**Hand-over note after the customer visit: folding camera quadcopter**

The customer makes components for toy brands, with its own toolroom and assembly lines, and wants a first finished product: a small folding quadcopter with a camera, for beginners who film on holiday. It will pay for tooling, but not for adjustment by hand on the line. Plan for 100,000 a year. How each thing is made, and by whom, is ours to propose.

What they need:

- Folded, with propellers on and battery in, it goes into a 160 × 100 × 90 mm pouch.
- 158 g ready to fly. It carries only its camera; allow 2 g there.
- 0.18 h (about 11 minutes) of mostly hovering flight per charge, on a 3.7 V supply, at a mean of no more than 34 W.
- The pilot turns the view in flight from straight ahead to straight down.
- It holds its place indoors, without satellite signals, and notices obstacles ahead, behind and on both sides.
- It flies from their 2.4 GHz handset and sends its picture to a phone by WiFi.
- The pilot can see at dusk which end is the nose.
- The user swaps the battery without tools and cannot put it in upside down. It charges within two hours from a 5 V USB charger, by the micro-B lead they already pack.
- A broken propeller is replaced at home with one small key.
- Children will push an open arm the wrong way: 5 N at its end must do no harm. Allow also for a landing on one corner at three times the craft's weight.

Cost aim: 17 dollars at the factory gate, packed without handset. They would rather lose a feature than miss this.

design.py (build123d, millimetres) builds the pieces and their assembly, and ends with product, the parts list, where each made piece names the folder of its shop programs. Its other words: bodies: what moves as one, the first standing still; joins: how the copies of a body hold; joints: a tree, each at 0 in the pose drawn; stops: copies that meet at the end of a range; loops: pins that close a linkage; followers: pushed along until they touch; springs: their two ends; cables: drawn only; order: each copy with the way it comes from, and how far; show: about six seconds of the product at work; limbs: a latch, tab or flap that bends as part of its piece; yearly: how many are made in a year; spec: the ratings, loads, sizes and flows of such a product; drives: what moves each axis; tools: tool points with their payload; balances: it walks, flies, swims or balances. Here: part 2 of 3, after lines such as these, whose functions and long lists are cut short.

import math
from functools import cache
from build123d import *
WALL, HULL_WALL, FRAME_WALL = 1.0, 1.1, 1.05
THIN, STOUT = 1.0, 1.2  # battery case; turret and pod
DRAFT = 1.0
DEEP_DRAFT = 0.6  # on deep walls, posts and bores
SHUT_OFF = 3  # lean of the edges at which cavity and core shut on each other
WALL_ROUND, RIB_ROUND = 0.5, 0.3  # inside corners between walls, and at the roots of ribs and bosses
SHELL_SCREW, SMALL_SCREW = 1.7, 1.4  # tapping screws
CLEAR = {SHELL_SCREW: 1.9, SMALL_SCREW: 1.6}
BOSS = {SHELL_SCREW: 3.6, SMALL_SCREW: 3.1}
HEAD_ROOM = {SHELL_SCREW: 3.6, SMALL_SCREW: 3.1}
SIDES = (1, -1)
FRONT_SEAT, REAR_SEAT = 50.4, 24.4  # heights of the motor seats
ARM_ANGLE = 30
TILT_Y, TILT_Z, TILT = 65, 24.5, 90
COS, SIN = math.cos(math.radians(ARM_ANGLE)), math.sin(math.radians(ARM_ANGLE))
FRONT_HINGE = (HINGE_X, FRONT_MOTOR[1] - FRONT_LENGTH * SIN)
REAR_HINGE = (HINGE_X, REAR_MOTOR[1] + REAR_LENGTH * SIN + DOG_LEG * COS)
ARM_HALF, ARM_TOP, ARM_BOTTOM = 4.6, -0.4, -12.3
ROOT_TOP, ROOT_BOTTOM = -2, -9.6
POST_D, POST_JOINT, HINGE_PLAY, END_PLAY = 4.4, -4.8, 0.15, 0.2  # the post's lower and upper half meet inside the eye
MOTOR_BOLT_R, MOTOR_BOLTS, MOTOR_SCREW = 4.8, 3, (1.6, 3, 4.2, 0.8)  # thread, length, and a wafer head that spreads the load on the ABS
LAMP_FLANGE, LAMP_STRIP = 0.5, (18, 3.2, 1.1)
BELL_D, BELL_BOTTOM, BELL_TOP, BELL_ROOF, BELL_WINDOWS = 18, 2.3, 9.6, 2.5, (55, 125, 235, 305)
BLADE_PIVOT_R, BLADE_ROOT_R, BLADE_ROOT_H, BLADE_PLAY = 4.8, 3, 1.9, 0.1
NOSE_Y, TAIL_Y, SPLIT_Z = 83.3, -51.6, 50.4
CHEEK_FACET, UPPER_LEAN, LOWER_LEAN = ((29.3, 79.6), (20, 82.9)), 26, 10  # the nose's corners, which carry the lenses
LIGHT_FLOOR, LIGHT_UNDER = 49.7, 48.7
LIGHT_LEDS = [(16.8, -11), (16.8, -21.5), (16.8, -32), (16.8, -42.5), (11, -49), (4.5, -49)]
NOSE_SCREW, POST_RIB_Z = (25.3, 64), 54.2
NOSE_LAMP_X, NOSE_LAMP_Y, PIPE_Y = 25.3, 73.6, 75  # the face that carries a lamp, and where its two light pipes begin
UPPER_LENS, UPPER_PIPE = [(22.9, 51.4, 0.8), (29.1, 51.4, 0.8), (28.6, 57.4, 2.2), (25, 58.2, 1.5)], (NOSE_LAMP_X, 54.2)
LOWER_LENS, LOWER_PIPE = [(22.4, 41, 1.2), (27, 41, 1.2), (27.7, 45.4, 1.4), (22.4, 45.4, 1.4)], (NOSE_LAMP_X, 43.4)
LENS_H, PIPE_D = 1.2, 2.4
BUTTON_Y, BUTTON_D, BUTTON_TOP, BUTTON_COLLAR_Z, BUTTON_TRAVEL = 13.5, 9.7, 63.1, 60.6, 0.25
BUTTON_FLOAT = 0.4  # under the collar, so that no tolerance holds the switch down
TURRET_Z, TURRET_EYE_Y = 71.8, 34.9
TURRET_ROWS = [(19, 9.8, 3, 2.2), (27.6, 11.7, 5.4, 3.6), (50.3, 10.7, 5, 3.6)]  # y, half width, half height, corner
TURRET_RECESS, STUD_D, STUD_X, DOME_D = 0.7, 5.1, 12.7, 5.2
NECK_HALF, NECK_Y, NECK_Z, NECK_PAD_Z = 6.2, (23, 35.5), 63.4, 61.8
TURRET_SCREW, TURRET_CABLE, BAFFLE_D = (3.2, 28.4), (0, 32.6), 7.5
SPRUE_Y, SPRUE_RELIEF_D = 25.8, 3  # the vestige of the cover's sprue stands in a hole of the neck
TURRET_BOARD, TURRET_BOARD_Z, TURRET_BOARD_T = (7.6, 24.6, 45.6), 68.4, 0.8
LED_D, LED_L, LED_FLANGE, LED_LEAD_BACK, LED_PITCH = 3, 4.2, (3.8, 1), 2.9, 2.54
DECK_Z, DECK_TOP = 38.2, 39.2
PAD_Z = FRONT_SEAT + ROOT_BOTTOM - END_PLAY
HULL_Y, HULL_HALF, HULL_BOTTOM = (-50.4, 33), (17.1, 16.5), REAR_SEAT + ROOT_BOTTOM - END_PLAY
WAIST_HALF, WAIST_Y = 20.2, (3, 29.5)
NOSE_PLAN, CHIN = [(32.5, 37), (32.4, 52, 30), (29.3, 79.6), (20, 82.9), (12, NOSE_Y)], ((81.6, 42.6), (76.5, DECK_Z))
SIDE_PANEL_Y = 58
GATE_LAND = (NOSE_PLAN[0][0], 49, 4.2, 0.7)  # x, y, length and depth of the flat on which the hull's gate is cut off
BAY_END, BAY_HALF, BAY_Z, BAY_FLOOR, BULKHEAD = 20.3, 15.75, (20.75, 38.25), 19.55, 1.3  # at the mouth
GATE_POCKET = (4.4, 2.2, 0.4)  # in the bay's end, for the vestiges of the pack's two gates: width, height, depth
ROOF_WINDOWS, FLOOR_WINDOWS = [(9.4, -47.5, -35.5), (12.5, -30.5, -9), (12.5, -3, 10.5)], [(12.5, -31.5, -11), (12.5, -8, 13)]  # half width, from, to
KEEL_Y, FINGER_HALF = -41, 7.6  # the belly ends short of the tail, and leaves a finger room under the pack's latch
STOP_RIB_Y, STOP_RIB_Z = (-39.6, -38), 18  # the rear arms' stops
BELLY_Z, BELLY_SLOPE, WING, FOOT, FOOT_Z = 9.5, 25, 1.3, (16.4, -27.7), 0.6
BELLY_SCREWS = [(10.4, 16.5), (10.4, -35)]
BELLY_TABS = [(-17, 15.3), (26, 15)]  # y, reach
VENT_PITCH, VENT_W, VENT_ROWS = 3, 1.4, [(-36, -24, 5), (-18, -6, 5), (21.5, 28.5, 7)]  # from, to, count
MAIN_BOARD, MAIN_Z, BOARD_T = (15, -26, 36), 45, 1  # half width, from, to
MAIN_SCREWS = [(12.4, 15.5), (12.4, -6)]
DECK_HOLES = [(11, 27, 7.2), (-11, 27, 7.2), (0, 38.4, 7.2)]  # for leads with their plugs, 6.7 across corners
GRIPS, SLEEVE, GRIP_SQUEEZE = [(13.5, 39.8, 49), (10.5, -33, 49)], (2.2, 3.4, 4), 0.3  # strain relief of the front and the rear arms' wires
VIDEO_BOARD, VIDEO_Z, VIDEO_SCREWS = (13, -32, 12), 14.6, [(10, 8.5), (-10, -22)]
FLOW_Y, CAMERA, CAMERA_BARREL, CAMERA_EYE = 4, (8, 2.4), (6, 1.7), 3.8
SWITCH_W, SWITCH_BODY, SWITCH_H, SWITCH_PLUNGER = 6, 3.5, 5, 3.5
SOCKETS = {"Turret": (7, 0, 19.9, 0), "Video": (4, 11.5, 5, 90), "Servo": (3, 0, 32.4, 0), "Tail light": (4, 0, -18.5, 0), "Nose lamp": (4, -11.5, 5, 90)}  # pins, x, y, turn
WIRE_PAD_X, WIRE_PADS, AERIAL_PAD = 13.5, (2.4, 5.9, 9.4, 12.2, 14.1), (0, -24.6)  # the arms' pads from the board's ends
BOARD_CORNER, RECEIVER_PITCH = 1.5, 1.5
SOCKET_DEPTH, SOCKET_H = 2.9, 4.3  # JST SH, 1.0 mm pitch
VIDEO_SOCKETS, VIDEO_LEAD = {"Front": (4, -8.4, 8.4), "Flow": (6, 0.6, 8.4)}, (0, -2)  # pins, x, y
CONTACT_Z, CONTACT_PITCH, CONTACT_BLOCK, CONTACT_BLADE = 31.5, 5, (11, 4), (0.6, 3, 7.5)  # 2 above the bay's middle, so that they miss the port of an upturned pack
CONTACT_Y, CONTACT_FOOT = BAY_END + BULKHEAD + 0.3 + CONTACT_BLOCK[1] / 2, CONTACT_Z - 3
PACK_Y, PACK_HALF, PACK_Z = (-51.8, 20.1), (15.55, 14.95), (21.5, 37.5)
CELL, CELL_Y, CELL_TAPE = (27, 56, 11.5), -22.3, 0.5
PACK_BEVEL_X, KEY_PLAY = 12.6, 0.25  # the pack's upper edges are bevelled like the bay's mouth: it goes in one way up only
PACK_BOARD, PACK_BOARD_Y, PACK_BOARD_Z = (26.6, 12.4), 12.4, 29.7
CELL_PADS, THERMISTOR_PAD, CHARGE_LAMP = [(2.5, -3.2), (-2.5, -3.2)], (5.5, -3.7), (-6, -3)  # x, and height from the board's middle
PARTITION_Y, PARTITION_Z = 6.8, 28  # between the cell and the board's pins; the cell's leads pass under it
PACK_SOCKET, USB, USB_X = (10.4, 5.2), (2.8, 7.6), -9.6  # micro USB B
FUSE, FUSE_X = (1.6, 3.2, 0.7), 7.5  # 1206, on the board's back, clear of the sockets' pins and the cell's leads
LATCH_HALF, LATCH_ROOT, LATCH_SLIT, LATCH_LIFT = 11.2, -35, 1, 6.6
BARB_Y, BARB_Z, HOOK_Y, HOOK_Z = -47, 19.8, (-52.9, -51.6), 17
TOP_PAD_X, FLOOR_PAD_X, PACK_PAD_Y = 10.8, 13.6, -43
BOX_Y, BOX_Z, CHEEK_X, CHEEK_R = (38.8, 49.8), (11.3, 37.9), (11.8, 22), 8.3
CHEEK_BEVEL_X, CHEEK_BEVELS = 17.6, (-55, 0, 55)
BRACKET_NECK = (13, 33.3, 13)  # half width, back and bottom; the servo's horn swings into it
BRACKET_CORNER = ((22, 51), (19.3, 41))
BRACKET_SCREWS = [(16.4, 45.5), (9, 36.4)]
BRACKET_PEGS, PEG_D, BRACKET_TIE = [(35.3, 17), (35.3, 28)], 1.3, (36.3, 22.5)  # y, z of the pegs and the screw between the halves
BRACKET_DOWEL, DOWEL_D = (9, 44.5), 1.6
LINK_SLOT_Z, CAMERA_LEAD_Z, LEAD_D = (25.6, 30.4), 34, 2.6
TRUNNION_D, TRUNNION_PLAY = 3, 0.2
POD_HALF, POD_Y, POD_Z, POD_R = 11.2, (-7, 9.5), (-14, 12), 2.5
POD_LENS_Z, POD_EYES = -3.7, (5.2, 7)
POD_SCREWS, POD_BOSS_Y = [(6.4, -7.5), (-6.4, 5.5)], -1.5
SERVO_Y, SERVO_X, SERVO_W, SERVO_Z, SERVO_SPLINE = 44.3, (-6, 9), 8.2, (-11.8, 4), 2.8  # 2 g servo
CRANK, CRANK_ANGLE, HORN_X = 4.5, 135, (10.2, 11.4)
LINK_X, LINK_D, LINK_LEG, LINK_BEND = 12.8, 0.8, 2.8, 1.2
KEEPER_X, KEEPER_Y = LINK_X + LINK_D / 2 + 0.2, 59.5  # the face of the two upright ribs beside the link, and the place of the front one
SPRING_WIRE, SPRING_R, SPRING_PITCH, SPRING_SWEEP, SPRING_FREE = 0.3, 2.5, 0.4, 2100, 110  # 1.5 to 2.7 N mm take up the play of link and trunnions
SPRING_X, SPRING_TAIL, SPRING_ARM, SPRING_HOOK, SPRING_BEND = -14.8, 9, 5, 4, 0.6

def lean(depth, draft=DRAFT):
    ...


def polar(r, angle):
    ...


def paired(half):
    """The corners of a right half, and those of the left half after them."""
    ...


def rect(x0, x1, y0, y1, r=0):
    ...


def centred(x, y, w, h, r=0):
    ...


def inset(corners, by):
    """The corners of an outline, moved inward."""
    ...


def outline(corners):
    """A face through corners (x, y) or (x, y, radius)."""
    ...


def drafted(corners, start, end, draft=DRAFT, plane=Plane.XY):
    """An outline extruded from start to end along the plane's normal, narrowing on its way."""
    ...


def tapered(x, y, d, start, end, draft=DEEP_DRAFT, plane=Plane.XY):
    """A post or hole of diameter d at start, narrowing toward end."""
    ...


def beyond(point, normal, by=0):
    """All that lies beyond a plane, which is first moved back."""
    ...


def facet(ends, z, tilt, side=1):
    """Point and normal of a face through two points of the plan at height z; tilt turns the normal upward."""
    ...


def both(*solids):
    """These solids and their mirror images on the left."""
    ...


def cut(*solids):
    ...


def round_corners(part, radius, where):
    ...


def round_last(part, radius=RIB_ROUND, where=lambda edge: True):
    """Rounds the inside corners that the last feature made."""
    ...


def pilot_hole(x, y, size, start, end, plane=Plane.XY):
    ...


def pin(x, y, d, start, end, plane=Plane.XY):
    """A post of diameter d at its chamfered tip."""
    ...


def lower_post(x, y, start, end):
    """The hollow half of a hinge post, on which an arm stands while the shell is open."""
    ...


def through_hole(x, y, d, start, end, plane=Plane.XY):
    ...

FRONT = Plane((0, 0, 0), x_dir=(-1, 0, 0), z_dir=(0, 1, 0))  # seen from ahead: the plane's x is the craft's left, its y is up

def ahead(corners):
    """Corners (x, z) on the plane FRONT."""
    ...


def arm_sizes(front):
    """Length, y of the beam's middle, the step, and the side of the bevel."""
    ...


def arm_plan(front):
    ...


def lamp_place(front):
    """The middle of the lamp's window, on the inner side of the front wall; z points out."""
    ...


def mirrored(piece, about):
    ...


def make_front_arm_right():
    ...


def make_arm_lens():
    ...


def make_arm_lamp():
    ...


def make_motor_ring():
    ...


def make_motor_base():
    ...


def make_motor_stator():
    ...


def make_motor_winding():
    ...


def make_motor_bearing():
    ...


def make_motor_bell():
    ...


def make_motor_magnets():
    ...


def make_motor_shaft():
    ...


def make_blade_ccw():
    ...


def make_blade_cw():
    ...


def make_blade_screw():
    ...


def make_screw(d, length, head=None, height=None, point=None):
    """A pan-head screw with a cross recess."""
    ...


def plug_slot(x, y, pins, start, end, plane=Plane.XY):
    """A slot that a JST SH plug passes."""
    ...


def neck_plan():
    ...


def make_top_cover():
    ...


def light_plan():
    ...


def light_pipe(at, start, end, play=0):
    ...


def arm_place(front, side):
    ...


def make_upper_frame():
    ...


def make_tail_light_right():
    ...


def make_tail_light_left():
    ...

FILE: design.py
def make_tail_strip_right():
    with BuildPart() as part:
        add(drafted(inset(light_plan(), -0.3), LIGHT_UNDER, LIGHT_UNDER - 0.4, 0))
        with Locations(*[(x, y, LIGHT_UNDER + 0.35) for x, y in LIGHT_LEDS]):
            Box(1.5, 1.5, 0.7)
    return part.part


def make_tail_strip_left():
    return mirrored(make_tail_strip_right(), Plane.YZ)


def lens_face(upper):
    return facet(CHEEK_FACET, SPLIT_Z, UPPER_LEAN if upper else -LOWER_LEAN)


def nose_lens(upper):
    """A lens that lies on the corner of the nose, with a light pipe through the wall to its LED."""
    with BuildPart() as part:
        add(drafted(ahead(UPPER_LENS if upper else LOWER_LENS), 74, 84, DRAFT, FRONT))
        add(beyond(*lens_face(upper)), mode=Mode.INTERSECT)
        cut(beyond(*lens_face(upper), -LENS_H))
        fillet(part.faces().sort_by(Axis((0, 0, 0), lens_face(upper)[1]))[-1].edges(), 0.4)
        x, z = UPPER_PIPE if upper else LOWER_PIPE
        add(tapered(-x, z, PIPE_D, 83, PIPE_Y, DEEP_DRAFT, FRONT) - beyond(*lens_face(upper), -LENS_H / 2))
    return part.part


def make_upper_lens_right():
    return nose_lens(True)


def make_upper_lens_left():
    return mirrored(nose_lens(True), Plane.YZ)


def make_lower_lens_right():
    return nose_lens(False)


def make_lower_lens_left():
    return mirrored(nose_lens(False), Plane.YZ)


def make_nose_lamp():
    """A strip with an LED for each of the two light pipes; it looks along y from its back, and stands on the lower LED's axis."""
    span, (_, width, height) = UPPER_PIPE[1] - LOWER_PIPE[1], LAMP_STRIP
    with BuildPart() as part:
        with Locations((0, 0.2, span / 2)):
            Box(width, 0.4, span + 2.4)
        with Locations(*[(0, (height + 0.4) / 2, z) for z in (0, span)]):
            Box(2, height - 0.4, 1.25)
    return part.part


def make_power_button():
    shoulder = BUTTON_COLLAR_Z - BUTTON_FLOAT
    flange, tip = shoulder - WALL, MAIN_Z + BOARD_T + SWITCH_H
    with BuildPart() as part:
        add(tapered(0, 0, BUTTON_D, shoulder, BUTTON_TOP, DRAFT))
        fillet(part.edges().group_by(Axis.Z)[-1], 0.4)
        add(through_hole(0, 0, BUTTON_D + 2, flange, shoulder))
        cut(tapered(0, 0, BUTTON_D - 2 * WALL, flange, BUTTON_TOP - 1.3, DRAFT))
        add([drafted(centred(0, 0, 4, 1.2), BUTTON_TOP - 1, tip, DEEP_DRAFT).rotate(Axis.Z, a) for a in (0, 90)])  # ribbed stem
        with Locations((0, 0, BUTTON_TOP + 0.15)):
            Torus(3.65, 0.4, mode=Mode.SUBTRACT)
        cut(drafted(rect(-0.3, 0.3, -0.3, 2.6), BUTTON_TOP, BUTTON_TOP - 0.25, 10))
    return part.part


# Turret

def turret_form(t, way):
    """Half of the turret's head, above (way 1) or below its seam, t under its skin."""
    sections = []
    for y, half, high, r in TURRET_ROWS:
        half, high, r = half - t, high - t, r - t
        sections.append(Plane.XZ.offset(-y).location * outline(paired([(half + lean(1, 3), -way), (half - lean(high, 3), way * high, r)])))
    with BuildPart() as form:
        loft(sections, ruled=True)
        cut(beyond((0, TURRET_ROWS[0][0] + 0.05, 0), (0, -1, way * lean(1)), t), beyond((0, TURRET_ROWS[-1][0] - 0.05, 0), (0, 1, way * lean(1)), t and t + TURRET_RECESS))
    return Pos(0, 0, TURRET_Z) * form.part


def turret_recess(way, reach=2):
    y, half, high, r = TURRET_ROWS[-1]
    window = drafted(paired([(half - WALL + lean(1, 3), TURRET_Z - way), (half - WALL - lean(high, 3), TURRET_Z + way * (high - WALL), r - WALL)]), y - 2, y + reach, 0, FRONT)
    return window & beyond((0, y - TURRET_RECESS, TURRET_Z), (0, 1, -way * lean(1)))


def emitter_places():
    """Each infrared emitter: its flange's front, and the way it looks."""
    rear, front = TURRET_ROWS[0][0], TURRET_ROWS[-1][0]
    return [(0, front - LED_L - 0.3, 90), (0, rear + LED_L - 0.2, 270), (STUD_X - LED_L, TURRET_EYE_Y, 0), (LED_L - STUD_X, TURRET_EYE_Y, 180)]


def along_emitter(place, d, start, end):
    x, y, angle = place
    return Pos(x, y, TURRET_Z) * Rot(0, 0, angle) * through_hole(0, 0, d, start, end, Plane.YZ)


def turret_half(way):
    with BuildPart() as part:
        add(turret_form(0, way))
        cut(turret_form(STOUT, way), turret_recess(way))
        front, _, *flanks = emitter_places()
        add([along_emitter(front, STUD_D, 3.2, LED_L + 0.1), *(along_emitter(p, STUD_D, 2.2, LED_L) for p in flanks)])
        cut(*[along_emitter(p, LED_D + 0.1, 0, 6) for p in emitter_places()])
        cut(beyond((0, 0, TURRET_Z), (0, 0, -way)))
    return part.part


def make_turret_top():
    board_top = TURRET_BOARD_Z + TURRET_BOARD_T
    with BuildPart() as part:
        add(turret_half(1))
        add(both(tapered(*TURRET_SCREW, BOSS[SHELL_SCREW] + 0.1, 76.6, board_top)))
        cut(*both(pilot_hole(*TURRET_SCREW, SHELL_SCREW, board_top, 75.6)))
        add(tapered(0, TURRET_EYE_Y, BAFFLE_D, 76.6, board_top, 0.5))  # a tube down to the board keeps the emitters' light from the receiver
        cut(tapered(0, TURRET_EYE_Y, DOME_D + 0.25, board_top, 78, 0.5))
        add(both(drafted(rect(8.1, 11, 42, 46), 78, TURRET_Z) & turret_form(STOUT / 2, 1), drafted(rect(8.2, 9.5, 42.2, 45.8), TURRET_Z, TURRET_Z - 1, 4)))  # tabs that find the base
    return part.part


def make_turret_base():
    with BuildPart() as part:
        add(turret_half(-1))
        add(drafted(inset(neck_plan(), -0.1), 69, NECK_Z) - turret_form(STOUT / 2, -1))
        cut(drafted(inset(neck_plan(), STOUT - 0.1), 69, NECK_Z + STOUT))
        add(both(tapered(*TURRET_SCREW, 4.4, NECK_Z + 0.5, TURRET_BOARD_Z)))
        cut(*both(tapered(*TURRET_SCREW, CLEAR[SHELL_SCREW] + 0.1, TURRET_BOARD_Z, NECK_Z)), plug_slot(*TURRET_CABLE, SOCKETS["Turret"][0], NECK_Z, NECK_Z + STOUT))
        cut(through_hole(0, SPRUE_Y, SPRUE_RELIEF_D, NECK_Z, NECK_Z + STOUT))
    return part.part


def make_infrared_emitter():
    """A 3 mm LED that looks along x from the front of its flange, with its leads bent down to the board."""
    with BuildPart() as part:
        add(through_hole(0, 0, LED_D, 0, LED_L, Plane.YZ))
        fillet(part.edges().group_by(Axis.X)[-1], LED_D / 2 - 0.1)
        add(through_hole(0, 0, LED_FLANGE[0], -LED_FLANGE[1], 0, Plane.YZ))
        for s in SIDES:
            add(drafted(rect(-LED_LEAD_BACK - 0.25, -0.5, s * LED_PITCH / 2 - 0.25, s * LED_PITCH / 2 + 0.25), -0.25, 0.25, 0))
            add(drafted(centred(-LED_LEAD_BACK, s * LED_PITCH / 2, 0.5, 0.5), 0, TURRET_BOARD_Z + TURRET_BOARD_T - TURRET_Z, 0))
    return part.part


def make_infrared_receiver():
    with BuildPart() as part:
        add(through_hole(0, 0, DOME_D, 4, 79.2 - TURRET_BOARD_Z - TURRET_BOARD_T))
        fillet(part.edges().group_by(Axis.Z)[-1], DOME_D / 2 - 0.1)
        with Locations((0, 0, 2.1)):
            with GridLocations(RECEIVER_PITCH, 0, 3, 1):
                Box(0.5, 0.5, 4.2)
    return part.part


def board(size, thickness, holes, screw):
    half, y0, y1 = size
    with BuildPart() as part:
        with BuildSketch():
            with Locations((0, (y0 + y1) / 2)):
                RectangleRounded(2 * half, y1 - y0, BOARD_CORNER)
            if holes:
                with Locations(*holes):
                    Circle(CLEAR[screw] / 2, mode=Mode.SUBTRACT)
        extrude(amount=thickness)
    return part.part


def make_turret_board():
    return board(TURRET_BOARD, TURRET_BOARD_T, paired([TURRET_SCREW]), SHELL_SCREW)


def make_main_board():
    return board(MAIN_BOARD, BOARD_T, paired(MAIN_SCREWS), SHELL_SCREW)


def make_video_board():
    return board(VIDEO_BOARD, BOARD_T, VIDEO_SCREWS, SMALL_SCREW)


def make_pack_board():
    return board((PACK_BOARD[0] / 2, -PACK_BOARD[1] / 2, PACK_BOARD[1] / 2), BOARD_T, [], None)


# Hull and belly

def hull_plan(back=HULL_Y[0]):
    narrowing = (HULL_HALF[0] - HULL_HALF[1]) * (back - HULL_Y[0]) / (HULL_Y[1] - HULL_Y[0])
    return paired([(HULL_HALF[0] - narrowing, back), (HULL_HALF[1], HULL_Y[1], 2)])


def behind_waist():
    return beyond((0, WAIST_Y[0], DECK_TOP), (0, -1, lean(1, 3)))


def nose_form(t):
    """The hull's upper part: the waist beside the folded arms, and the nose; t under its skin, of which the deck is the thinnest part."""
    top, bottom = SPLIT_Z + t, DECK_Z + (t if t < HULL_WALL else t - HULL_WALL + WALL)
    with BuildPart() as form:
        add(drafted(inset(paired(NOSE_PLAN), t - lean(t, LOWER_LEAN)), top, bottom, LOWER_LEAN))
        (y0, z0), (y1, z1) = CHIN
        cut(beyond((0, y0, z0), (0, z0 - z1, y1 - y0), t))
        add(drafted(rect(t - 11, 11 - t, NOSE_Y - 5, NOSE_Y - t), top, SPLIT_Z - 1.2 + t, DRAFT))  # lip behind the grille
        cut(*both(drafted(rect(30.3 - t, 40, 34, SIDE_PANEL_Y + t), 48 + t, 30, -2)))  # flat beside each arm
        add(drafted(rect(t - WAIST_HALF, WAIST_HALF - t, WAIST_Y[0] - 1 - t, 46), top, bottom, DEEP_DRAFT))
    return form.part


def nose_room():
    """The hollow of the nose and the waist, with round corners."""
    with BuildPart() as room:
        add(nose_form(HULL_WALL + WALL_ROUND))
        offset(amount=WALL_ROUND)
    return room.part


def arm_gap(floor):
    """The gap in the hull's side in which a front arm swings; its front end is the arm's stop, which meets the arm's lower edge."""
    x, y = FRONT_HINGE
    reach = ARM_HALF - lean(ROOT_BOTTOM - ARM_BOTTOM) - lean(FRONT_SEAT + ROOT_BOTTOM - floor, SHUT_OFF) + 0.02
    stop = lambda at: y + reach / COS + (at - x) * SIN / COS
    return drafted([(16, WAIST_Y[1]), (60, WAIST_Y[1]), (60, stop(60)), (x, stop(x)), (16, stop(x))], floor, 60, -SHUT_OFF)


def battery_bay(start):
    """The tapered bay, from y = start to the pocket in its end."""
    mouth = inset(rect(-BAY_HALF, BAY_HALF, *BAY_Z, 0.8), -lean(HULL_Y[0] - start, 0.5))
    bay = drafted(mouth, start, BAY_END, 0.5, FRONT)
    bay = bay.fillet(RIB_ROUND, bay.edges().group_by(Axis.Y)[-1])
    width, height, depth = GATE_POCKET
    return bay + drafted(centred(0, PACK_Z[0] + THIN, width, height, 0.5), BAY_END, BAY_END + depth, 5, FRONT)


def under_hull():
    """The hollow under the battery bay, and the cable shaft ahead of it, with round corners."""
    r = WALL_ROUND
    with BuildPart() as room:
        add(drafted(inset(hull_plan(KEEL_Y), STOUT + lean(DECK_TOP - HULL_BOTTOM, DEEP_DRAFT) + r), HULL_BOTTOM, DECK_Z - r, 0.5))
        cut(drafted(rect(-30, 30, -60, BAY_END + BULKHEAD + 0.2 + r), DECK_TOP, BAY_FLOOR - r, 0.5))
        offset(amount=r)
    return room.part


def contact_plan():
    return centred(0, CONTACT_Y, *CONTACT_BLOCK, 0.5)


def contact_slot():
    """The pocket that holds the contact block at the height of its blades, its lead-in, and the way down for the blades."""
    half = CONTACT_BLOCK[0] / 2 - 1
    return [drafted(inset(contact_plan(), -0.02), CONTACT_FOOT - 0.2, DECK_TOP + 1, -0.5), drafted(inset(contact_plan(), -0.1), DECK_TOP - 0.5, DECK_TOP + 0.1, -40),
            drafted(rect(-half - 1, half + 1, BAY_END - CONTACT_BLADE[2] + 0.5, BAY_END - 0.3, 0.5), DECK_TOP + 1, 37, DRAFT),
            drafted(rect(-half, half, BAY_END - 1, CONTACT_Y), DECK_TOP + 1, CONTACT_Z - 1.9, DRAFT)]


def wire_fork(x, y, z):
    """A fork that squeezes the sleeve round an arm's wires."""
    r, jaw = SLEEVE[1] / 2, (SLEEVE[1] - GRIP_SQUEEZE) / 2
    notch = [(x - jaw, z - r, jaw - 0.1), (x + jaw, z - r, jaw - 0.1), (x + jaw + 0.06, z + 1.5), (x + jaw + 0.5, z + 2.5), (x - jaw - 0.5, z + 2.5), (x - jaw - 0.06, z + 1.5)]
    return drafted(centred(x, y, 6.4, 1.5), DECK_TOP - 0.3, z + 2.2, DEEP_DRAFT) - drafted(ahead(notch), y - 2, y + 2, 0, FRONT)


def make_wire_sleeve():
    bore, outside, length = SLEEVE
    with BuildPart() as part:
        with BuildSketch(FRONT):
            Circle(outside / 2)
            Circle(bore / 2, mode=Mode.SUBTRACT)
        extrude(amount=length / 2, both=True)
    return part.part

def make_lower_hull():
    with BuildPart() as part:
        add(nose_form(0))
        cut(nose_room(), behind_waist())
        buttress = Pos(FRONT_HINGE) * Rot(0, 0, ARM_ANGLE) * drafted(rect(3.8, 8, ARM_HALF - 1, ARM_HALF + 1.4), DECK_TOP - 0.3, FRONT_SEAT + ROOT_TOP, DEEP_DRAFT)
        add(both(buttress & nose_form(WALL / 2)))  # widens each front arm's stop
        cut(*both(arm_gap(DECK_TOP)))
        x, y, length, depth = GATE_LAND
        add(drafted(rect(x - WALL / 2, x, y - length / 2, y + length / 2), SPLIT_Z, SPLIT_Z - depth))
        add(drafted(hull_plan(), DECK_TOP, HULL_BOTTOM, DEEP_DRAFT))
        round_last(part, WALL_ROUND, lambda edge: edge.center().Z < DECK_Z + 0.1)
        cut(drafted(rect(-30, 30, -70, KEEL_Y + lean(DECK_TOP - HULL_BOTTOM, DEEP_DRAFT)), HULL_BOTTOM, BAY_FLOOR, DEEP_DRAFT))
        x, y = FRONT_HINGE
        add(both(drafted([(18, y - 5.5), (x + 4.4, y - 5.5, 4.4), (x + 4.2, y + 6), (18, y + 6)], DECK_TOP, DECK_Z)))  # shelf under each front eye
        add(both(drafted([(WAIST_HALF - 0.9, 11), (WAIST_HALF + 0.9, 11), (28.6, WAIST_Y[1] - 0.8, 1), (WAIST_HALF - 0.9, WAIST_Y[1] - 0.8)], SPLIT_Z, SPLIT_Z + STOUT, 0)))  # floor of each shoulder
        round_last(part, WALL_ROUND, lambda edge: abs(edge.center().X) > WAIST_HALF - 0.1)
        cut(battery_bay(HULL_Y[0] - 1), under_hull())
        add(drafted(inset(contact_plan(), -1.3), DECK_TOP - 0.3, CONTACT_FOOT, 0.5))
        # pads of the long screws, posts of the main board, bosses of the belly cover
        add(both(*[tapered(*at, d, DECK_TOP, PAD_Z, DRAFT) for at, d in ((FRONT_HINGE, 6.8), (NOSE_SCREW, 5.8))]))
        cut(*both(*[tapered(*at, HEAD_ROOM[SHELL_SCREW], DECK_Z, PAD_Z - WALL, DRAFT) for at in (FRONT_HINGE, NOSE_SCREW)]))
        add(both(*[tapered(*at, BOSS[SHELL_SCREW] + 0.2, DECK_TOP, MAIN_Z) for at in MAIN_SCREWS], *[tapered(*at, BOSS[SHELL_SCREW] + 0.1, BAY_FLOOR, HULL_BOTTOM) for at in BELLY_SCREWS]))
        round_last(part)
        cut(*both(*[pilot_hole(*at, SHELL_SCREW, MAIN_Z, DECK_TOP) for at in MAIN_SCREWS], *[pilot_hole(*at, SHELL_SCREW, HULL_BOTTOM, BAY_FLOOR) for at in BELLY_SCREWS]))
        cut(*both(*[through_hole(*at, CLEAR[SHELL_SCREW], DECK_Z, PAD_Z) for at in (FRONT_HINGE, NOSE_SCREW, *BRACKET_SCREWS)]))
        add(both(*[wire_fork(*at) for at in GRIPS]))
        round_last(part, where=lambda edge: edge.center().Z < DECK_TOP + 0.1)
        # the front arms' posts, the bracket's dowels, ribs for the nose lamps, and tabs that find the frame
        add(both(lower_post(*FRONT_HINGE, PAD_Z, FRONT_SEAT + POST_JOINT), pin(*BRACKET_DOWEL, DOWEL_D, DECK_Z, DECK_Z - 2)))
        rib = lambda reach, top: drafted(rect(NOSE_LAMP_X - 2, NOSE_LAMP_X + reach, NOSE_LAMP_Y - 1.7, NOSE_LAMP_Y), DECK_TOP - 0.3, top, DEEP_DRAFT)
        add(both(rib(2, UPPER_PIPE[1] + 1.3), rib(6, SPLIT_Z - 0.3) & nose_form(WALL / 2)))
        round_last(part)
        add(both(drafted(rect(7.9, 9.4, NOSE_Y - 4, NOSE_Y), DECK_Z, SPLIT_Z, DEEP_DRAFT) & nose_form(WALL / 2), drafted(rect(8.05, 9.25, NOSE_Y - 3.7, NOSE_Y - 1.3), SPLIT_Z, SPLIT_Z + 1.5, 3)))
        cut(*both(light_pipe(LOWER_PIPE, 76, 90, 0.1)))
        # openings
        cut(*contact_slot(), *[through_hole(*hole, DECK_Z - 0.5, DECK_TOP + 0.5) for hole in DECK_HOLES])
        cut(*[drafted(rect(-half, half, y0, y1, 3), z0, z1, 0) for windows, z0, z1 in ((FLOOR_WINDOWS, BAY_FLOOR - 0.5, 22), (ROOF_WINDOWS, 37, DECK_TOP + 0.5)) for half, y0, y1 in windows])
        cut(*[drafted(plan, BAY_FLOOR - 0.5, 22, 0) for plan in (rect(-FINGER_HALF, FINGER_HALF, -60, KEEL_Y), rect(-LATCH_HALF - 0.3, LATCH_HALF + 0.3, BARB_Y - 0.1, BARB_Y + 4))])  # for the finger and the barbs
    return part.part


def belly_form(t):
    rim = inset(hull_plan(KEEL_Y), lean(DECK_TOP - HULL_BOTTOM, DEEP_DRAFT))
    rim = [(x, y, 3.6) for x, y, _ in rim]
    return drafted(inset(rim, t / math.cos(math.radians(BELLY_SLOPE))), HULL_BOTTOM, BELLY_Z + t, BELLY_SLOPE)


def foot_form(t):
    return drafted(inset(centred(*FOOT, 5.2, 7.4, 2.4), t), HULL_BOTTOM, FOOT_Z + 1.5 * t, 3.5)


def make_belly_cover():
    floor, (x, y) = BELLY_Z + WALL, REAR_HINGE
    with BuildPart() as part:
        add(belly_form(0))
        add(both(drafted([(12, STOP_RIB_Y[0] - 0.4), (x + 5.4, STOP_RIB_Y[0] - 0.4, 4.5), (x + 5.4, y + 5, 4), (15, y + 11.5)], HULL_BOTTOM, HULL_BOTTOM - WING)))  # wings under the rear eyes
        heel = arm_place(False, 1) * drafted(inset(arm_plan(False), lean(ROOT_BOTTOM - ARM_BOTTOM) - 0.01), ROOT_BOTTOM - END_PLAY, 0, -DEEP_DRAFT)
        add(both(foot_form(0), drafted(rect(HULL_HALF[0] - 0.25, x + 1, *STOP_RIB_Y), HULL_BOTTOM, STOP_RIB_Z) - heel))  # feet, and the rear arms' stops, which lean on the hull
        cut(belly_form(WALL))
        round_last(part, WALL_ROUND, lambda edge: edge.center().Z < floor + 0.1)
        cut(*both(foot_form(WALL)))
        for tab_y, half in BELLY_TABS:  # tabs that find the hull
            add(both(drafted(rect(half - 2.4, 18, tab_y - 0.6, tab_y + 0.6), BELLY_Z, HULL_BOTTOM) & belly_form(WALL / 2), drafted(rect(half - 2.2, half, tab_y - 0.5, tab_y + 0.5), HULL_BOTTOM, HULL_BOTTOM + 1.2, 3)))
        add(both(*[tapered(*at, 5.7, floor, HULL_BOTTOM, DRAFT) for at in BELLY_SCREWS]))
        round_last(part)
        cut(*both(*[tapered(*at, HEAD_ROOM[SHELL_SCREW], BELLY_Z, HULL_BOTTOM - WALL, DRAFT) for at in BELLY_SCREWS]))
        cut(*both(*[through_hole(*at, CLEAR[SHELL_SCREW], 12, HULL_BOTTOM) for at in (*BELLY_SCREWS, REAR_HINGE)]))
        add(both(lower_post(x, y, HULL_BOTTOM, REAR_SEAT + POST_JOINT)))
        add([tapered(*at, BOSS[SMALL_SCREW] + 0.2, floor, VIDEO_Z) for at in VIDEO_SCREWS])
        round_last(part)
        cut(*[pilot_hole(*at, SMALL_SCREW, VIDEO_Z, floor) for at in VIDEO_SCREWS])
        # nest and window of the downward camera
        add(drafted(centred(0, FLOW_Y, CAMERA[0] + 2.3, CAMERA[0] + 2.3, 1), floor, VIDEO_Z - 1.2))
        round_last(part)
        cut(drafted(centred(0, FLOW_Y, CAMERA[0] + 0.3, CAMERA[0] + 0.3), VIDEO_Z - 1.2, floor))
        round_last(part)
        cut(through_hole(0, FLOW_Y, CAMERA_EYE, BELLY_Z, floor))
        with BuildSketch(Plane.XY.offset(BELLY_Z)):
            for y0, y1, count in VENT_ROWS:
                with Locations((0, (y0 + y1) / 2)):
                    with GridLocations(VENT_PITCH, 0, count, 1):
                        SlotOverall(y1 - y0, VENT_W, rotation=90)
        extrude(amount=WALL, mode=Mode.SUBTRACT)
    return part.part


def make_camera():
    """A camera module that looks along -z from the front of its barrel."""
    with BuildPart() as part:
        add([through_hole(0, 0, CAMERA_BARREL[0], 0, CAMERA_BARREL[1]), drafted(centred(0, 0, CAMERA[0], CAMERA[0]), CAMERA_BARREL[1], CAMERA_BARREL[1] + CAMERA[1], 0)])
        add(through_hole(0, 0, CAMERA_EYE - 0.3, 0, -0.9))
        fillet(part.edges().group_by(Axis.Z)[0], 0.6)
    return part.part


def make_switch_body():
    with BuildPart() as part:
        add(drafted(centred(0, 0, SWITCH_W, SWITCH_W), 0, SWITCH_BODY, 0))
        cut(through_hole(0, 0, SWITCH_PLUNGER + 0.2, SWITCH_BODY - 0.8 - BUTTON_TRAVEL, SWITCH_BODY))
        with Locations((0, 0, 0.15)):
            with GridLocations(7, 4.5, 2, 2):
                Box(2, 0.7, 0.3)
    return part.part


def make_switch_plunger():
    with BuildPart() as part:
        add(through_hole(0, 0, SWITCH_PLUNGER, SWITCH_BODY - 0.8, SWITCH_H))
        chamfer(part.edges().group_by(Axis.Z)[-1], 0.15)
    return part.part


def make_socket(pins):
    """A keyed socket with its plug in it."""
    with BuildPart() as part:
        add(drafted(centred(0, 0, pins + 2, SOCKET_DEPTH), 0, SOCKET_H, 0))
        add([drafted(centred(0, 0.2, pins + 0.6, 1.9), SOCKET_H, SOCKET_H + 2, 0), drafted(centred(0, 0.2, pins + 2, 1.9), SOCKET_H + 1.2, SOCKET_H + 2, 0)])
        with Locations((0, 0.2, SOCKET_H + 2)):
            with GridLocations(1, 0, pins, 1):
                Box(0.7, 0.9, 1, mode=Mode.SUBTRACT)
    return part.part


def make_contact_block():
    back = CONTACT_Y - CONTACT_BLOCK[1] / 2
    with BuildPart() as part:
        add(drafted(contact_plan(), CONTACT_FOOT, MAIN_Z, 0))
        add(both(drafted(centred(CONTACT_PITCH / 2, CONTACT_Z, *CONTACT_BLADE[:2]), back, back - CONTACT_BLADE[2], 0, FRONT)))
    return part.part


# Battery pack

def pack_plan():
    return paired([(PACK_HALF[0], PACK_Y[0], 1.2), (PACK_HALF[1], PACK_Y[1], 1.2)])


def pack_form(t):
    return drafted(inset(pack_plan(), t), PACK_Z[0] + THIN, PACK_Z[1] - t, DEEP_DRAFT)


def pack_bevels(t):
    """What lies beyond the pack's two bevels, t under its skin."""
    return both(beyond((PACK_BEVEL_X, 0, PACK_Z[1]), (1, 0, 1), t))


def pack_room(t):
    return pack_form(t) - pack_bevels(t)


def pack_ports(start, end):
    """The openings for the blades, the USB plug and the charge lamp."""
    ports = [centred(0, CONTACT_Z, CONTACT_PITCH + 2.6, CONTACT_BLADE[1] + 1.2, 0.5), centred(USB_X, PACK_BOARD_Z, USB[0] - 0.1, USB[1] + 0.4, 0.8)]
    return [*(drafted(ahead(port), start, end, 0, FRONT) for port in ports), through_hole(-CHARGE_LAMP[0], PACK_BOARD_Z + CHARGE_LAMP[1], 1.2, start, end, FRONT)]


def latch_notch():
    return drafted(rect(-LATCH_HALF - 0.5, LATCH_HALF + 0.5, -70, PACK_Y[0] + 2), PACK_Z[0], PACK_Z[0] + THIN + 2.2, 3)


def pack_pad(x, face, height):
    """A ramp that takes up the bay's draft."""
    y = PACK_PAD_Y
    return both(drafted([(y - 3, face), (y - 2.5, face + height), (y, face + height), (y + 4, face)], x - 1, x + 1, 0, Plane.YZ))


def make_battery_case():
    top, t = PACK_Z[1] - 0.4, THIN + WALL_ROUND
    with BuildPart() as room:  # with round corners, and a partition
        add(drafted(inset([corner[:2] for corner in pack_plan()], t), PACK_Z[0] + THIN, PACK_Z[1] - t, DEEP_DRAFT))
        cut(*pack_bevels(t), drafted(centred(0, PARTITION_Y, 2 * PACK_HALF[0], STOUT + 2 * WALL_ROUND), top, PARTITION_Z - WALL_ROUND, 0.5))
        offset(amount=WALL_ROUND)
    with BuildPart() as ribs:
        for y in (PACK_BOARD_Y - 0.62, PACK_BOARD_Y + BOARD_T + 0.62):  # slot of the board
            add(both(drafted(centred(13.5, y, 2, 1.2), top, PACK_Z[0] + 3, 0.5)))
        add([drafted(centred(USB_X + s * (USB[0] / 2 + 0.58), PACK_Y[1] - 2, 1.15, 3), top, PACK_BOARD_Z - USB[1] / 2, 0.5) for s in SIDES])  # cheeks that steady the USB socket
        add(pack_room(THIN / 2), mode=Mode.INTERSECT)
    with BuildPart() as part:
        add(pack_form(0))
        fillet(part.edges().group_by(Axis.Z)[-1], 0.8)
        cut(*pack_bevels(0), room.part)
        add(ribs.part.solids())
        cut(latch_notch(), *pack_ports(PACK_Y[1] - 2, PACK_Y[1] + 1))
        add(pack_pad(TOP_PAD_X, PACK_Z[1], 0.55))
    return part.part


def make_battery_lid():
    z, top, under, half = PACK_Z[0], PACK_Z[0] + THIN, PACK_Z[0] + THIN - STOUT, FINGER_HALF - 0.5
    with BuildPart() as part:
        add(drafted(pack_plan(), top, z))
        add(drafted(inset(pack_plan(), THIN + 0.1), top, top + 1.2))  # lip inside the case
        cut(drafted(inset(pack_plan(), THIN + 0.1 + STOUT), top, top + 1.2, -DRAFT), drafted(rect(-LATCH_HALF - 1.5, LATCH_HALF + 1.5, -60, BARB_Y), top, top + 2, 0))
        # latch: a stouter tongue with a barb at each side; a finger presses up on the ribs between them and draws the pack out by the hook
        add(drafted([(PACK_Y[0] + 0.1, z), (PACK_Y[0] + 0.1, under), (LATCH_ROOT + 3, under), (LATCH_ROOT + 6, z)], -LATCH_HALF, LATCH_HALF, 0, Plane.YZ))
        cut(*both(drafted(rect(LATCH_HALF, LATCH_HALF + LATCH_SLIT, -60, LATCH_ROOT, 0.45), z - 1, top + 1, 0)))
        add(both(drafted([(BARB_Y, under), (BARB_Y, BARB_Z), (BARB_Y + 0.7, BARB_Z), (BARB_Y + 3.6, under)], FINGER_HALF, LATCH_HALF - 0.1, 0, Plane.YZ)))
        add(drafted(rect(-half, half, *HOOK_Y), top, HOOK_Z))
        add([drafted(centred(0, BARB_Y + 2 * k, 2 * half, 0.9), under, under - 0.4, 10) for k in (-1, 0, 1)])
        add(pack_pad(FLOOR_PAD_X, z, -0.55))
    return part.part


def make_cell():
    with BuildPart() as part:
        Box(*CELL)
        fillet(part.edges().filter_by(Axis.Y), 2)
    return part.part


def make_cell_tape():
    with BuildPart() as part:
        Box(CELL[0] - 7, CELL[1] - 16, CELL_TAPE)
    return part.part


def socket_reach():
    return PACK_Y[1] - THIN - 0.2 - PACK_BOARD_Y - BOARD_T


def make_pack_socket():
    with BuildPart() as part:
        add(drafted(centred(0, 0, *PACK_SOCKET, 1), 0, socket_reach(), 0))
        cut(*both(drafted(centred(CONTACT_PITCH / 2, 0, CONTACT_BLADE[0], CONTACT_BLADE[1] + 0.4), 0.6, socket_reach(), 0)))
    return part.part


def make_fuse():
    with BuildPart() as part:
        add(drafted(centred(0, 0, *FUSE[:2]), 0, -FUSE[2], 0))
    return part.part


def make_usb_socket():
    with BuildPart() as part:
        add(drafted(centred(0, 0, *USB, 0.8), 0, socket_reach(), 0))
        cut(drafted(centred(0, 0, 1.85, 6.9, 0.5), socket_reach() - 4.5, socket_reach(), 0))  # micro USB B, 6.9 x 1.85
        add(drafted(centred(0.3, 0, 0.6, 5), socket_reach() - 4.5, socket_reach() - 1, 0))
    return part.part


# Camera bracket and pod

def bracket_form(t, more=0):
    """The right half of the bracket, t under its skin, which is thicker in the cheek; more shrinks it evenly."""
    (y0, y1), (z0, z1), r = BOX_Y, BOX_Z, CHEEK_R
    profile = [(y0, z0, 1.5), (53, z0, 3), (TILT_Y + r, TILT_Z - r + 1.8, r - 0.6), (TILT_Y + r, TILT_Z + r, r - 0.6), (y1, TILT_Z + r + 0.3), (y1, z1), (y0, z1)]
    half, back, low = BRACKET_NECK
    with BuildPart() as form:
        add(drafted(inset(profile, t + more), -t, CHEEK_X[1] - 1.4 * t - more, DEEP_DRAFT, Plane.YZ))
        if not t:
            chamfer(form.edges().group_by(Axis.X)[-1].filter_by(lambda e: e.center().Y > 46 and e.center().Z < TILT_Z + r + 0.2), 0.9)
        cut(beyond(*facet(BRACKET_CORNER, 0, 0), t + more))
        cut(*[beyond((CHEEK_BEVEL_X, TILT_Y + r * u, TILT_Z + r * v), (0.9, u, v), 1.2 * t + more) for u, v in (polar(1, angle) for angle in CHEEK_BEVELS)])
        add(drafted(inset(rect(back, y0 + 5, low, z1 - 0.15), t + more), -t, half - t - more, DEEP_DRAFT, Plane.YZ))
    return form.part


def pod_gap():
    """The room for the pod between the cheeks."""
    back = BOX_Y[1] - 0.1 + lean(CHEEK_X[0], SHUT_OFF)
    return drafted(rect(back, 110, -20, TILT_Z + CHEEK_R + 0.3), CHEEK_X[0], -40, -SHUT_OFF, Plane.YZ)


def bracket_pads(start, end, d=BOSS[SHELL_SCREW]):
    return [through_hole(x, y, d, start, end) for x, y in BRACKET_SCREWS]


def bracket_pilots():
    """The holes in the bracket's top for its screws and the hull's dowel."""
    return [*(pilot_hole(x, y, SHELL_SCREW, DECK_Z, BOX_Z[1] - 4.2) for x, y in BRACKET_SCREWS), tapered(*BRACKET_DOWEL, DOWEL_D + 0.14, DECK_Z, DECK_Z - 2, 0.5)]


def bracket_room(side):
    """The hollow of a half between its ribs and posts, with round corners; those that end at 0 reach the seam."""
    y1, (z0, z1), r = BOX_Y[1], BOX_Z, WALL_ROUND
    wall = (y1 - 1.5, y1 - 0.05)
    rib = lambda corners, end, start=CHEEK_X[1]: drafted(inset(corners, -r), start, end - r if end else -2, DEEP_DRAFT, Plane.YZ)
    post = lambda y, z, d: tapered(y, z, d + 2 * r, BRACKET_NECK[0], -2, DEEP_DRAFT, Plane.YZ)
    with BuildPart() as room:
        add(bracket_form(WALL, r))
        cut(*[rib(rect(*wall, *span), 0) for span in ((z0, LINK_SLOT_Z[0]), (LINK_SLOT_Z[1], TILT_Z + CHEEK_R + 1))])  # wall behind the pod
        cut(*[rib(rect(y - 1.9, y + 1.9, z1 - 5.2, z1), x - 1.9, start) for (x, y), start in zip(BRACKET_SCREWS, (CHEEK_X[1], BRACKET_NECK[0]))])
        cut(*[post(y, z, 3.6) for y, z in BRACKET_PEGS], post(*BRACKET_TIE, HEAD_ROOM[SMALL_SCREW] + 2 if side > 0 else BOSS[SMALL_SCREW] + 0.4))
        if side > 0:
            cut(*[rib(rect(*span, *LINK_SLOT_Z), KEEPER_X) for span in (wall, (KEEPER_Y - 0.6, KEEPER_Y + 0.6))])  # they keep the link in its holes over its whole swing
        else:
            cut(rib(centred(SERVO_Y, TILT_Z - 4, 1.35, 12), -SERVO_X[0]))  # the servo's seat
            cut(rib(centred(BRACKET_TIE[0] - 1.6, BRACKET_TIE[1], 2.4, 2.6), 0))  # joins the screw's boss to the wall
            cut(rib(centred(SERVO_Y, TILT_Z + SERVO_Z[1] + 0.75, SERVO_W + 1.6, 1.45), 0))
            cut(rib(centred(TILT_Y - SPRING_TAIL + 1.5, TILT_Z + SPRING_R + SPRING_WIRE / 2 + 0.62, 2.4, 1.4), -SPRING_X - 2))  # the spring's tail bears under it
            cut(rib(centred(TILT_Y, TILT_Z, 1.25, 2 * SPRING_R + 2), SPRING_WIRE - SPRING_X))  # the coil's seat, which keeps the spring's hook in the pod
        offset(amount=r)
    return room.part


def bracket_half(side):
    y1, z1 = BOX_Y[1], BOX_Z[1]
    with BuildPart() as part:
        add(bracket_form(0))
        round_corners(part, RIB_ROUND, lambda edge: edge.center().Y < BOX_Y[0] + 1 and edge.center().Z < z1 - 1)  # round the neck
        cut(bracket_room(side), pod_gap())
        add(tapered(TILT_Y, TILT_Z, 3.9, CHEEK_X[1] - WALL, POD_HALF + 0.15, DEEP_DRAFT, Plane.YZ))
        round_last(part)
        add(bracket_pads(z1 - 0.6, DECK_Z))
        add(pin(TILT_Y, TILT_Z, TRUNNION_D, POD_HALF + 0.5, POD_HALF - 1.6, Plane.YZ))
        cut(*bracket_pilots())
        cut(through_hole(*DECK_HOLES[-1], z1 - 2, DECK_Z), through_hole(0, CAMERA_LEAD_Z, LEAD_D, y1 - 2, y1 + 1, FRONT))
        if side > 0:
            cut(*[tapered(y, z, PEG_D + 0.15, 0, 6, 0.5, Plane.YZ) for y, z in BRACKET_PEGS])
            cut(tapered(*BRACKET_TIE, HEAD_ROOM[SMALL_SCREW] + 0.1, BRACKET_NECK[0], WALL, 0.5, Plane.YZ), through_hole(*BRACKET_TIE, CLEAR[SMALL_SCREW], 0, WALL, Plane.YZ))
        else:
            cut(pilot_hole(*BRACKET_TIE, SMALL_SCREW, 0, 6, Plane.YZ))
            add([pin(y, z, PEG_D, 0, -2, Plane.YZ) for y, z in BRACKET_PEGS])
            mirror(about=Plane.YZ, mode=Mode.REPLACE)
    return part.part


def make_bracket_right():
    return bracket_half(1)


def make_bracket_left():
    return bracket_half(-1)


def pod_form(t, way):
    """The pod's front (way 1) or back, t under its skin; the origin lies on the tilt axis."""
    end = POD_Y[way > 0]
    with BuildPart() as form:
        add(drafted(inset(rect(-POD_HALF, POD_HALF, *POD_Z, POD_R), t), 0, end - way * t, DRAFT, FRONT))
        if way > 0:
            cut(beyond((0, end, POD_Z[0] + 4), (0, 4, -2), t))
        else:
            cut(beyond((0, end, POD_Z[1] - 3), (0, -1, 1), t), beyond((0, end, POD_Z[0] + 3), (0, -1, -1), t))
    return form.part


def trunnion_holes():
    return both(through_hole(0, 0, TRUNNION_D + TRUNNION_PLAY, POD_HALF - 2, POD_HALF + 1, Plane.YZ))


def spring_hole(d=SPRING_WIRE + 0.2):
    """On the seam between the pod's halves, for the spring's hook."""
    return through_hole(0, SPRING_ARM, d, 2 - POD_HALF, -POD_HALF - 1, Plane.YZ)


def crank_hole(end):
    return through_hole(*polar(CRANK, CRANK_ANGLE), LINK_D + 0.2, POD_HALF - 2, end, Plane.YZ)


def make_pod_front():
    face, (eye_x, eye_z) = POD_Y[1], POD_EYES
    panes = [[(9.2, -9.2, 0.6), (9.2, 2, 0.6), (-9.2, 2, 0.6), (-9.2, -9.2, 0.6)], *([(s * 1.1, 10.6, 0.5), (s * 9.4, 10.6, 1.2), (s * 9.4, 3.2, 0.5), (s * 2.6, 3.2, 0.5), (s * 1.1, 4.8, 0.5)] for s in SIDES)]
    with BuildPart() as part:
        add(pod_form(0, 1))
        cut(pod_form(STOUT, 1))
        round_last(part, WALL_ROUND)
        cut(*trunnion_holes(), spring_hole())
        # raised frames round the three windows, and the rings of the lenses; the upper two are blind
        add([drafted(inset(pane, -0.6), face, face + 0.5, 10, FRONT) for pane in panes])
        cut(*[drafted(inset(pane, 0.5), face + 0.5, face, 10, FRONT) for pane in panes])
        eyes = [(0, POD_LENS_Z, 6.8), (eye_x, eye_z, 5.4), (-eye_x, eye_z, 5.4)]
        add([tapered(x, z, d, face, face + 0.45, 20, FRONT) for x, z, d in eyes])
        cut(*[tapered(x, z, d - 2.3, face + 0.45, face, 20, FRONT) for x, z, d in eyes])
        cut(through_hole(0, POD_LENS_Z, CAMERA_EYE, face - STOUT, face + 1, FRONT))
        # nest of the camera, and the bosses
        add(drafted(centred(0, POD_LENS_Z, CAMERA[0] + 2.8, CAMERA[0] + 2.8, 1), face - STOUT, face - 4.4, DRAFT, FRONT))
        round_last(part)
        cut(drafted(centred(0, POD_LENS_Z, CAMERA[0] + 0.3, CAMERA[0] + 0.3), face - 4.4, face - STOUT, DRAFT, FRONT))
        round_last(part)
        add([tapered(-x, z, BOSS[SMALL_SCREW] + 0.3, face - STOUT, POD_BOSS_Y, DEEP_DRAFT, FRONT) for x, z in POD_SCREWS])
        cut(*[pilot_hole(-x, z, SMALL_SCREW, POD_BOSS_Y, 5, FRONT) for x, z in POD_SCREWS])
    return part.part


def make_pod_back():
    back = POD_Y[0]
    with BuildPart() as part:
        add(pod_form(0, -1))
        cut(pod_form(STOUT, -1))
        round_last(part, WALL_ROUND)
        cut(*trunnion_holes(), spring_hole(), crank_hole(POD_HALF + 1))
        add([tapered(-x, z, 5.2, back + STOUT, POD_BOSS_Y, DEEP_DRAFT, FRONT) for x, z in POD_SCREWS])
        round_last(part)
        cut(*[tapered(-x, z, HEAD_ROOM[SMALL_SCREW], back, POD_BOSS_Y - STOUT, DRAFT, FRONT) for x, z in POD_SCREWS])
        cut(*[through_hole(-x, z, CLEAR[SMALL_SCREW], back, 0, FRONT) for x, z in POD_SCREWS])
        add(drafted(centred(0, POD_LENS_Z - 2, 5, 1.3), back + STOUT, POD_Y[1] - STOUT - CAMERA[1] - CAMERA_BARREL[1], DEEP_DRAFT, FRONT))  # presses the camera home
        round_last(part)
        add(both(drafted(rect(8.4, 11, 7, 9), back, 0, DRAFT, FRONT) & pod_form(STOUT / 2, -1), drafted(rect(8.6, POD_HALF - STOUT - 0.1, 7.3, 8.7), 0, 1.2, 3, FRONT)))  # tabs that find the front
        cut(plug_slot(0, 0, VIDEO_SOCKETS["Front"][0], back - 1, back + 2, FRONT))
    return part.part


def make_servo_case():
    with BuildPart() as part:
        add(drafted(rect(-SERVO_W / 2, SERVO_W / 2, *SERVO_Z, 0.8), *SERVO_X, 0, Plane.YZ))
        add([through_hole(0, 0, 6, SERVO_X[1], SERVO_X[1] + 0.9, Plane.YZ), through_hole(0, -4, 3.4, SERVO_X[1], SERVO_X[1] + 0.9, Plane.YZ)])
        cut(through_hole(0, 0, SERVO_SPLINE + 0.1, SERVO_X[1] - 2, SERVO_X[1] + 1, Plane.YZ))
    return part.part


def make_servo_output():
    with BuildPart() as part:
        add(through_hole(0, 0, SERVO_SPLINE, SERVO_X[1] - 1.9, HORN_X[0], Plane.YZ))
        with BuildSketch(Plane.YZ.offset(HORN_X[0])):
            Circle(2.4)
            with Locations(Rot(0, 0, CRANK_ANGLE) * Pos(CRANK / 2, 0)):
                SlotCenterToCenter(CRANK, 2.4)
            with Locations(polar(CRANK, CRANK_ANGLE)):
                Circle(LINK_D / 2 + 0.05, mode=Mode.SUBTRACT)
        extrude(amount=HORN_X[1] - HORN_X[0])
    return part.part


def make_tilt_link():
    """A wire staple from the servo's horn to the pod; its origin lies at the horn."""
    span = TILT_Y - SERVO_Y
    with BuildPart() as part:
        with BuildLine() as path:
            FilletPolyline((-LINK_LEG, 0), (0, 0), (0, span), (-LINK_LEG, span), radius=LINK_BEND)
        with BuildSketch(Plane.YZ.offset(-LINK_LEG)):
            Circle(LINK_D / 2)
        sweep(path=path.line)
    return part.part


def spring_reach():
    """The straight leg from the spring's coil to its hook."""
    return math.sqrt(SPRING_ARM ** 2 - SPRING_R ** 2)


def make_tilt_spring():
    """A torsion spring round the left trunnion's boss, which tilting down winds tighter; its origin lies on the tilt axis."""
    with BuildPart() as part:
        with BuildLine() as path:
            coil = Edge.make_helix(SPRING_PITCH, SPRING_PITCH * SPRING_SWEEP / 360, SPRING_R, lefthand=True)
            coil = Plane((SPRING_X, 0, 0), x_dir=(0, 0, 1), z_dir=(1, 0, 0)).location * coil
            tail = Line(coil @ 0 - (coil % 0) * SPRING_TAIL, coil @ 0)
            add(coil)
            knee = coil @ 1 + (coil % 1) * spring_reach()
            FilletPolyline(coil @ 1, knee, knee + Vector(SPRING_HOOK, 0, 0), radius=SPRING_BEND)
        with BuildSketch(Plane(tail @ 0, z_dir=tail % 0)):
            Circle(SPRING_WIRE / 2)
        sweep(path=path.line)
    return part.part


# Places

CORNERS = {"front right": (True, 1), "front left": (True, -1), "rear right": (False, 1), "rear left": (False, -1)}
ROTOR_POSE = {"front right": (120, 0, 1.5), "front left": (60, -13, -3), "rear right": (60, -3, -13), "rear left": (120, 2, 1.5)}  # the bell's angle, and each blade's swing
CLOCKWISE = ("front right", "rear left")
UPWARD = Rot(180, 0, 0)  # a screw driven from below


def on_arm(corner, x, y, z):
    front, side = CORNERS[corner]
    return arm_place(front, side) * Pos(x, side * y, z)


def motor_place(corner):
    length, mid, _, _ = arm_sizes(CORNERS[corner][0])
    return on_arm(corner, length, mid, 0)


def rotor_place(corner):
    return Pos(motor_place(corner).position) * Rot(0, 0, ROTOR_POSE[corner][0])


def pivot_place(corner, k):
    return rotor_place(corner) * Rot(0, 0, 180 * k) * Pos(BLADE_PIVOT_R, 0, BELL_TOP)


def blade_place(corner, k):
    return pivot_place(corner, k) * Pos(0, 0, BLADE_PLAY) * Rot(0, 0, ROTOR_POSE[corner][1 + k])


def arm_lamp_place(corner):
    front, side = CORNERS[corner]
    return on_arm(corner, *lamp_place(front).position) * Rot(side * (DRAFT - 90), 0, 0)


def arm_pad(front, k):
    """Where the k-th wire of a right arm is soldered to the main board."""
    return WIRE_PAD_X, MAIN_BOARD[2] - WIRE_PADS[k] if front else MAIN_BOARD[1] + WIRE_PADS[k]


def socket_place(name):
    _, x, y, turn = SOCKETS[name]
    return Pos(x, y, MAIN_Z + BOARD_T) * Rot(0, 0, turn)


POD = Pos(0, TILT_Y, TILT_Z)
SERVO = Pos(0, SERVO_Y, TILT_Z)
PACK_BOARD_PLACE = Pos(0, PACK_BOARD_Y, PACK_BOARD_Z) * Rot(-90, 0, 0)
CELL_TOP = PACK_Z[1] - THIN - CELL_TAPE
CRANK_Y, CRANK_Z = polar(CRANK, CRANK_ANGLE)

if __name__ == "__main__":
    short_screw, long_screw = (make_screw(SHELL_SCREW, length) for length in (5, 12))
    small_screw, motor_screw = make_screw(SMALL_SCREW, 5), make_screw(*MOTOR_SCREW, (0.6, 0.19))
    ring, base, stator, winding, bearing = make_motor_ring(), make_motor_base(), make_motor_stator(), make_motor_winding(), make_motor_bearing()
    bell, magnets, shaft, blade_screw = make_motor_bell(), make_motor_magnets(), make_motor_shaft(), make_blade_screw()
    blade_cw, blade_ccw, arm_lens, arm_lamp, camera = make_blade_cw(), make_blade_ccw(), make_arm_lens(), make_arm_lamp(), make_camera()

    nose_lamp, emitter = make_nose_lamp(), make_infrared_emitter()
    assembly = Compound(children=[
        make_lower_hull(),  # Hull-1
        make_upper_frame(),  # Upper frame-1
        make_top_cover(),  # Top cover-1
        make_belly_cover(),  # Belly cover-1
        make_tail_light_right(),  # Tail light right-1
        make_tail_light_left(),  # Tail light left-1
        make_tail_strip_right(),  # Tail strip right-1
        make_tail_strip_left(),  # Tail strip left-1
        make_upper_lens_right(),  # Upper lens right-1
        make_upper_lens_left(),  # Upper lens left-1
        make_lower_lens_right(),  # Lower lens right-1
        make_lower_lens_left(),  # Lower lens left-1
        *[Pos(s * NOSE_LAMP_X, NOSE_LAMP_Y - lean(LOWER_PIPE[1] - DECK_TOP + 0.3, DEEP_DRAFT), LOWER_PIPE[1]) * Rot(DEEP_DRAFT, 0, 0) * nose_lamp for s in SIDES],  # Nose LED
        Pos(0, BUTTON_Y, 0) * make_power_button(),  # Power button-1
        make_turret_top(),  # Turret top-1
        make_turret_base(),  # Turret base-1
        Pos(0, 0, TURRET_BOARD_Z) * make_turret_board(),  # Turret board-1
        *[Pos(x, y, TURRET_Z) * Rot(0, 0, angle) * emitter for x, y, angle in emitter_places()],  # Infrared emitter
        Pos(0, TURRET_EYE_Y, TURRET_BOARD_Z + TURRET_BOARD_T) * make_infrared_receiver(),  # Infrared receiver-1
        Pos(0, 0, MAIN_Z) * make_main_board(),  # Main board-1
        Pos(0, BUTTON_Y, MAIN_Z + BOARD_T) * make_switch_body(),  # Switch body-1
        Pos(0, BUTTON_Y, MAIN_Z + BOARD_T) * make_switch_plunger(),  # Switch plunger-1
        socket_place("Turret") * make_socket(SOCKETS["Turret"][0]),  # Turret plug-1
        socket_place("Video") * make_socket(SOCKETS["Video"][0]),  # Video plug-1
        socket_place("Servo") * make_socket(SOCKETS["Servo"][0]),  # Servo plug-1
        socket_place("Tail light") * make_socket(SOCKETS["Tail light"][0]),  # Tail light plug-1
        socket_place("Nose lamp") * make_socket(SOCKETS["Nose lamp"][0]),  # Nose lamp plug-1
        *[Pos(*at) * make_wire_sleeve() for at in paired(GRIPS)],  # Wire sleeve
        make_contact_block(),  # Contact block-1
        Pos(0, 0, VIDEO_Z) * make_video_board(),  # Video board-1
        Pos(0, FLOW_Y, BELLY_Z + WALL) * camera,  # Flow camera-1
        make_battery_case(),  # Battery case-1
        make_battery_lid(),  # Battery lid-1
        Pos(0, CELL_Y, CELL_TOP - CELL[2] / 2) * make_cell(),  # Cell-1
        Pos(0, CELL_Y, CELL_TOP + CELL_TAPE / 2) * make_cell_tape(),  # Cell tape-1
        PACK_BOARD_PLACE * make_pack_board(),  # Pack board-1
        PACK_BOARD_PLACE * Pos(0, PACK_BOARD_Z - CONTACT_Z, BOARD_T) * make_pack_socket(),  # Pack socket-1
        PACK_BOARD_PLACE * Pos(USB_X, 0, BOARD_T) * make_usb_socket(),  # USB socket-1
        PACK_BOARD_PLACE * Pos(FUSE_X, 0, 0) * make_fuse(),  # Fuse-1
        make_bracket_right(),  # Bracket right-1
        make_bracket_left(),  # Bracket left-1
        POD * make_pod_front(),  # Pod front-1
        POD * make_pod_back(),  # Pod back-1
        POD * Pos(0, POD_Y[1] - STOUT, POD_LENS_Z) * Rot(90, 0, 0) * camera,  # Front camera-1
        SERVO * make_servo_case(),  # Servo case-1
        SERVO * make_servo_output(),  # Servo output-1
        SERVO * Pos(LINK_X, CRANK_Y, CRANK_Z) * make_tilt_link(),  # Tilt link-1
        POD * make_tilt_spring(),  # Tilt spring-1
        arm_place(True, 1) * make_front_arm_right(),  # Front arm right-1
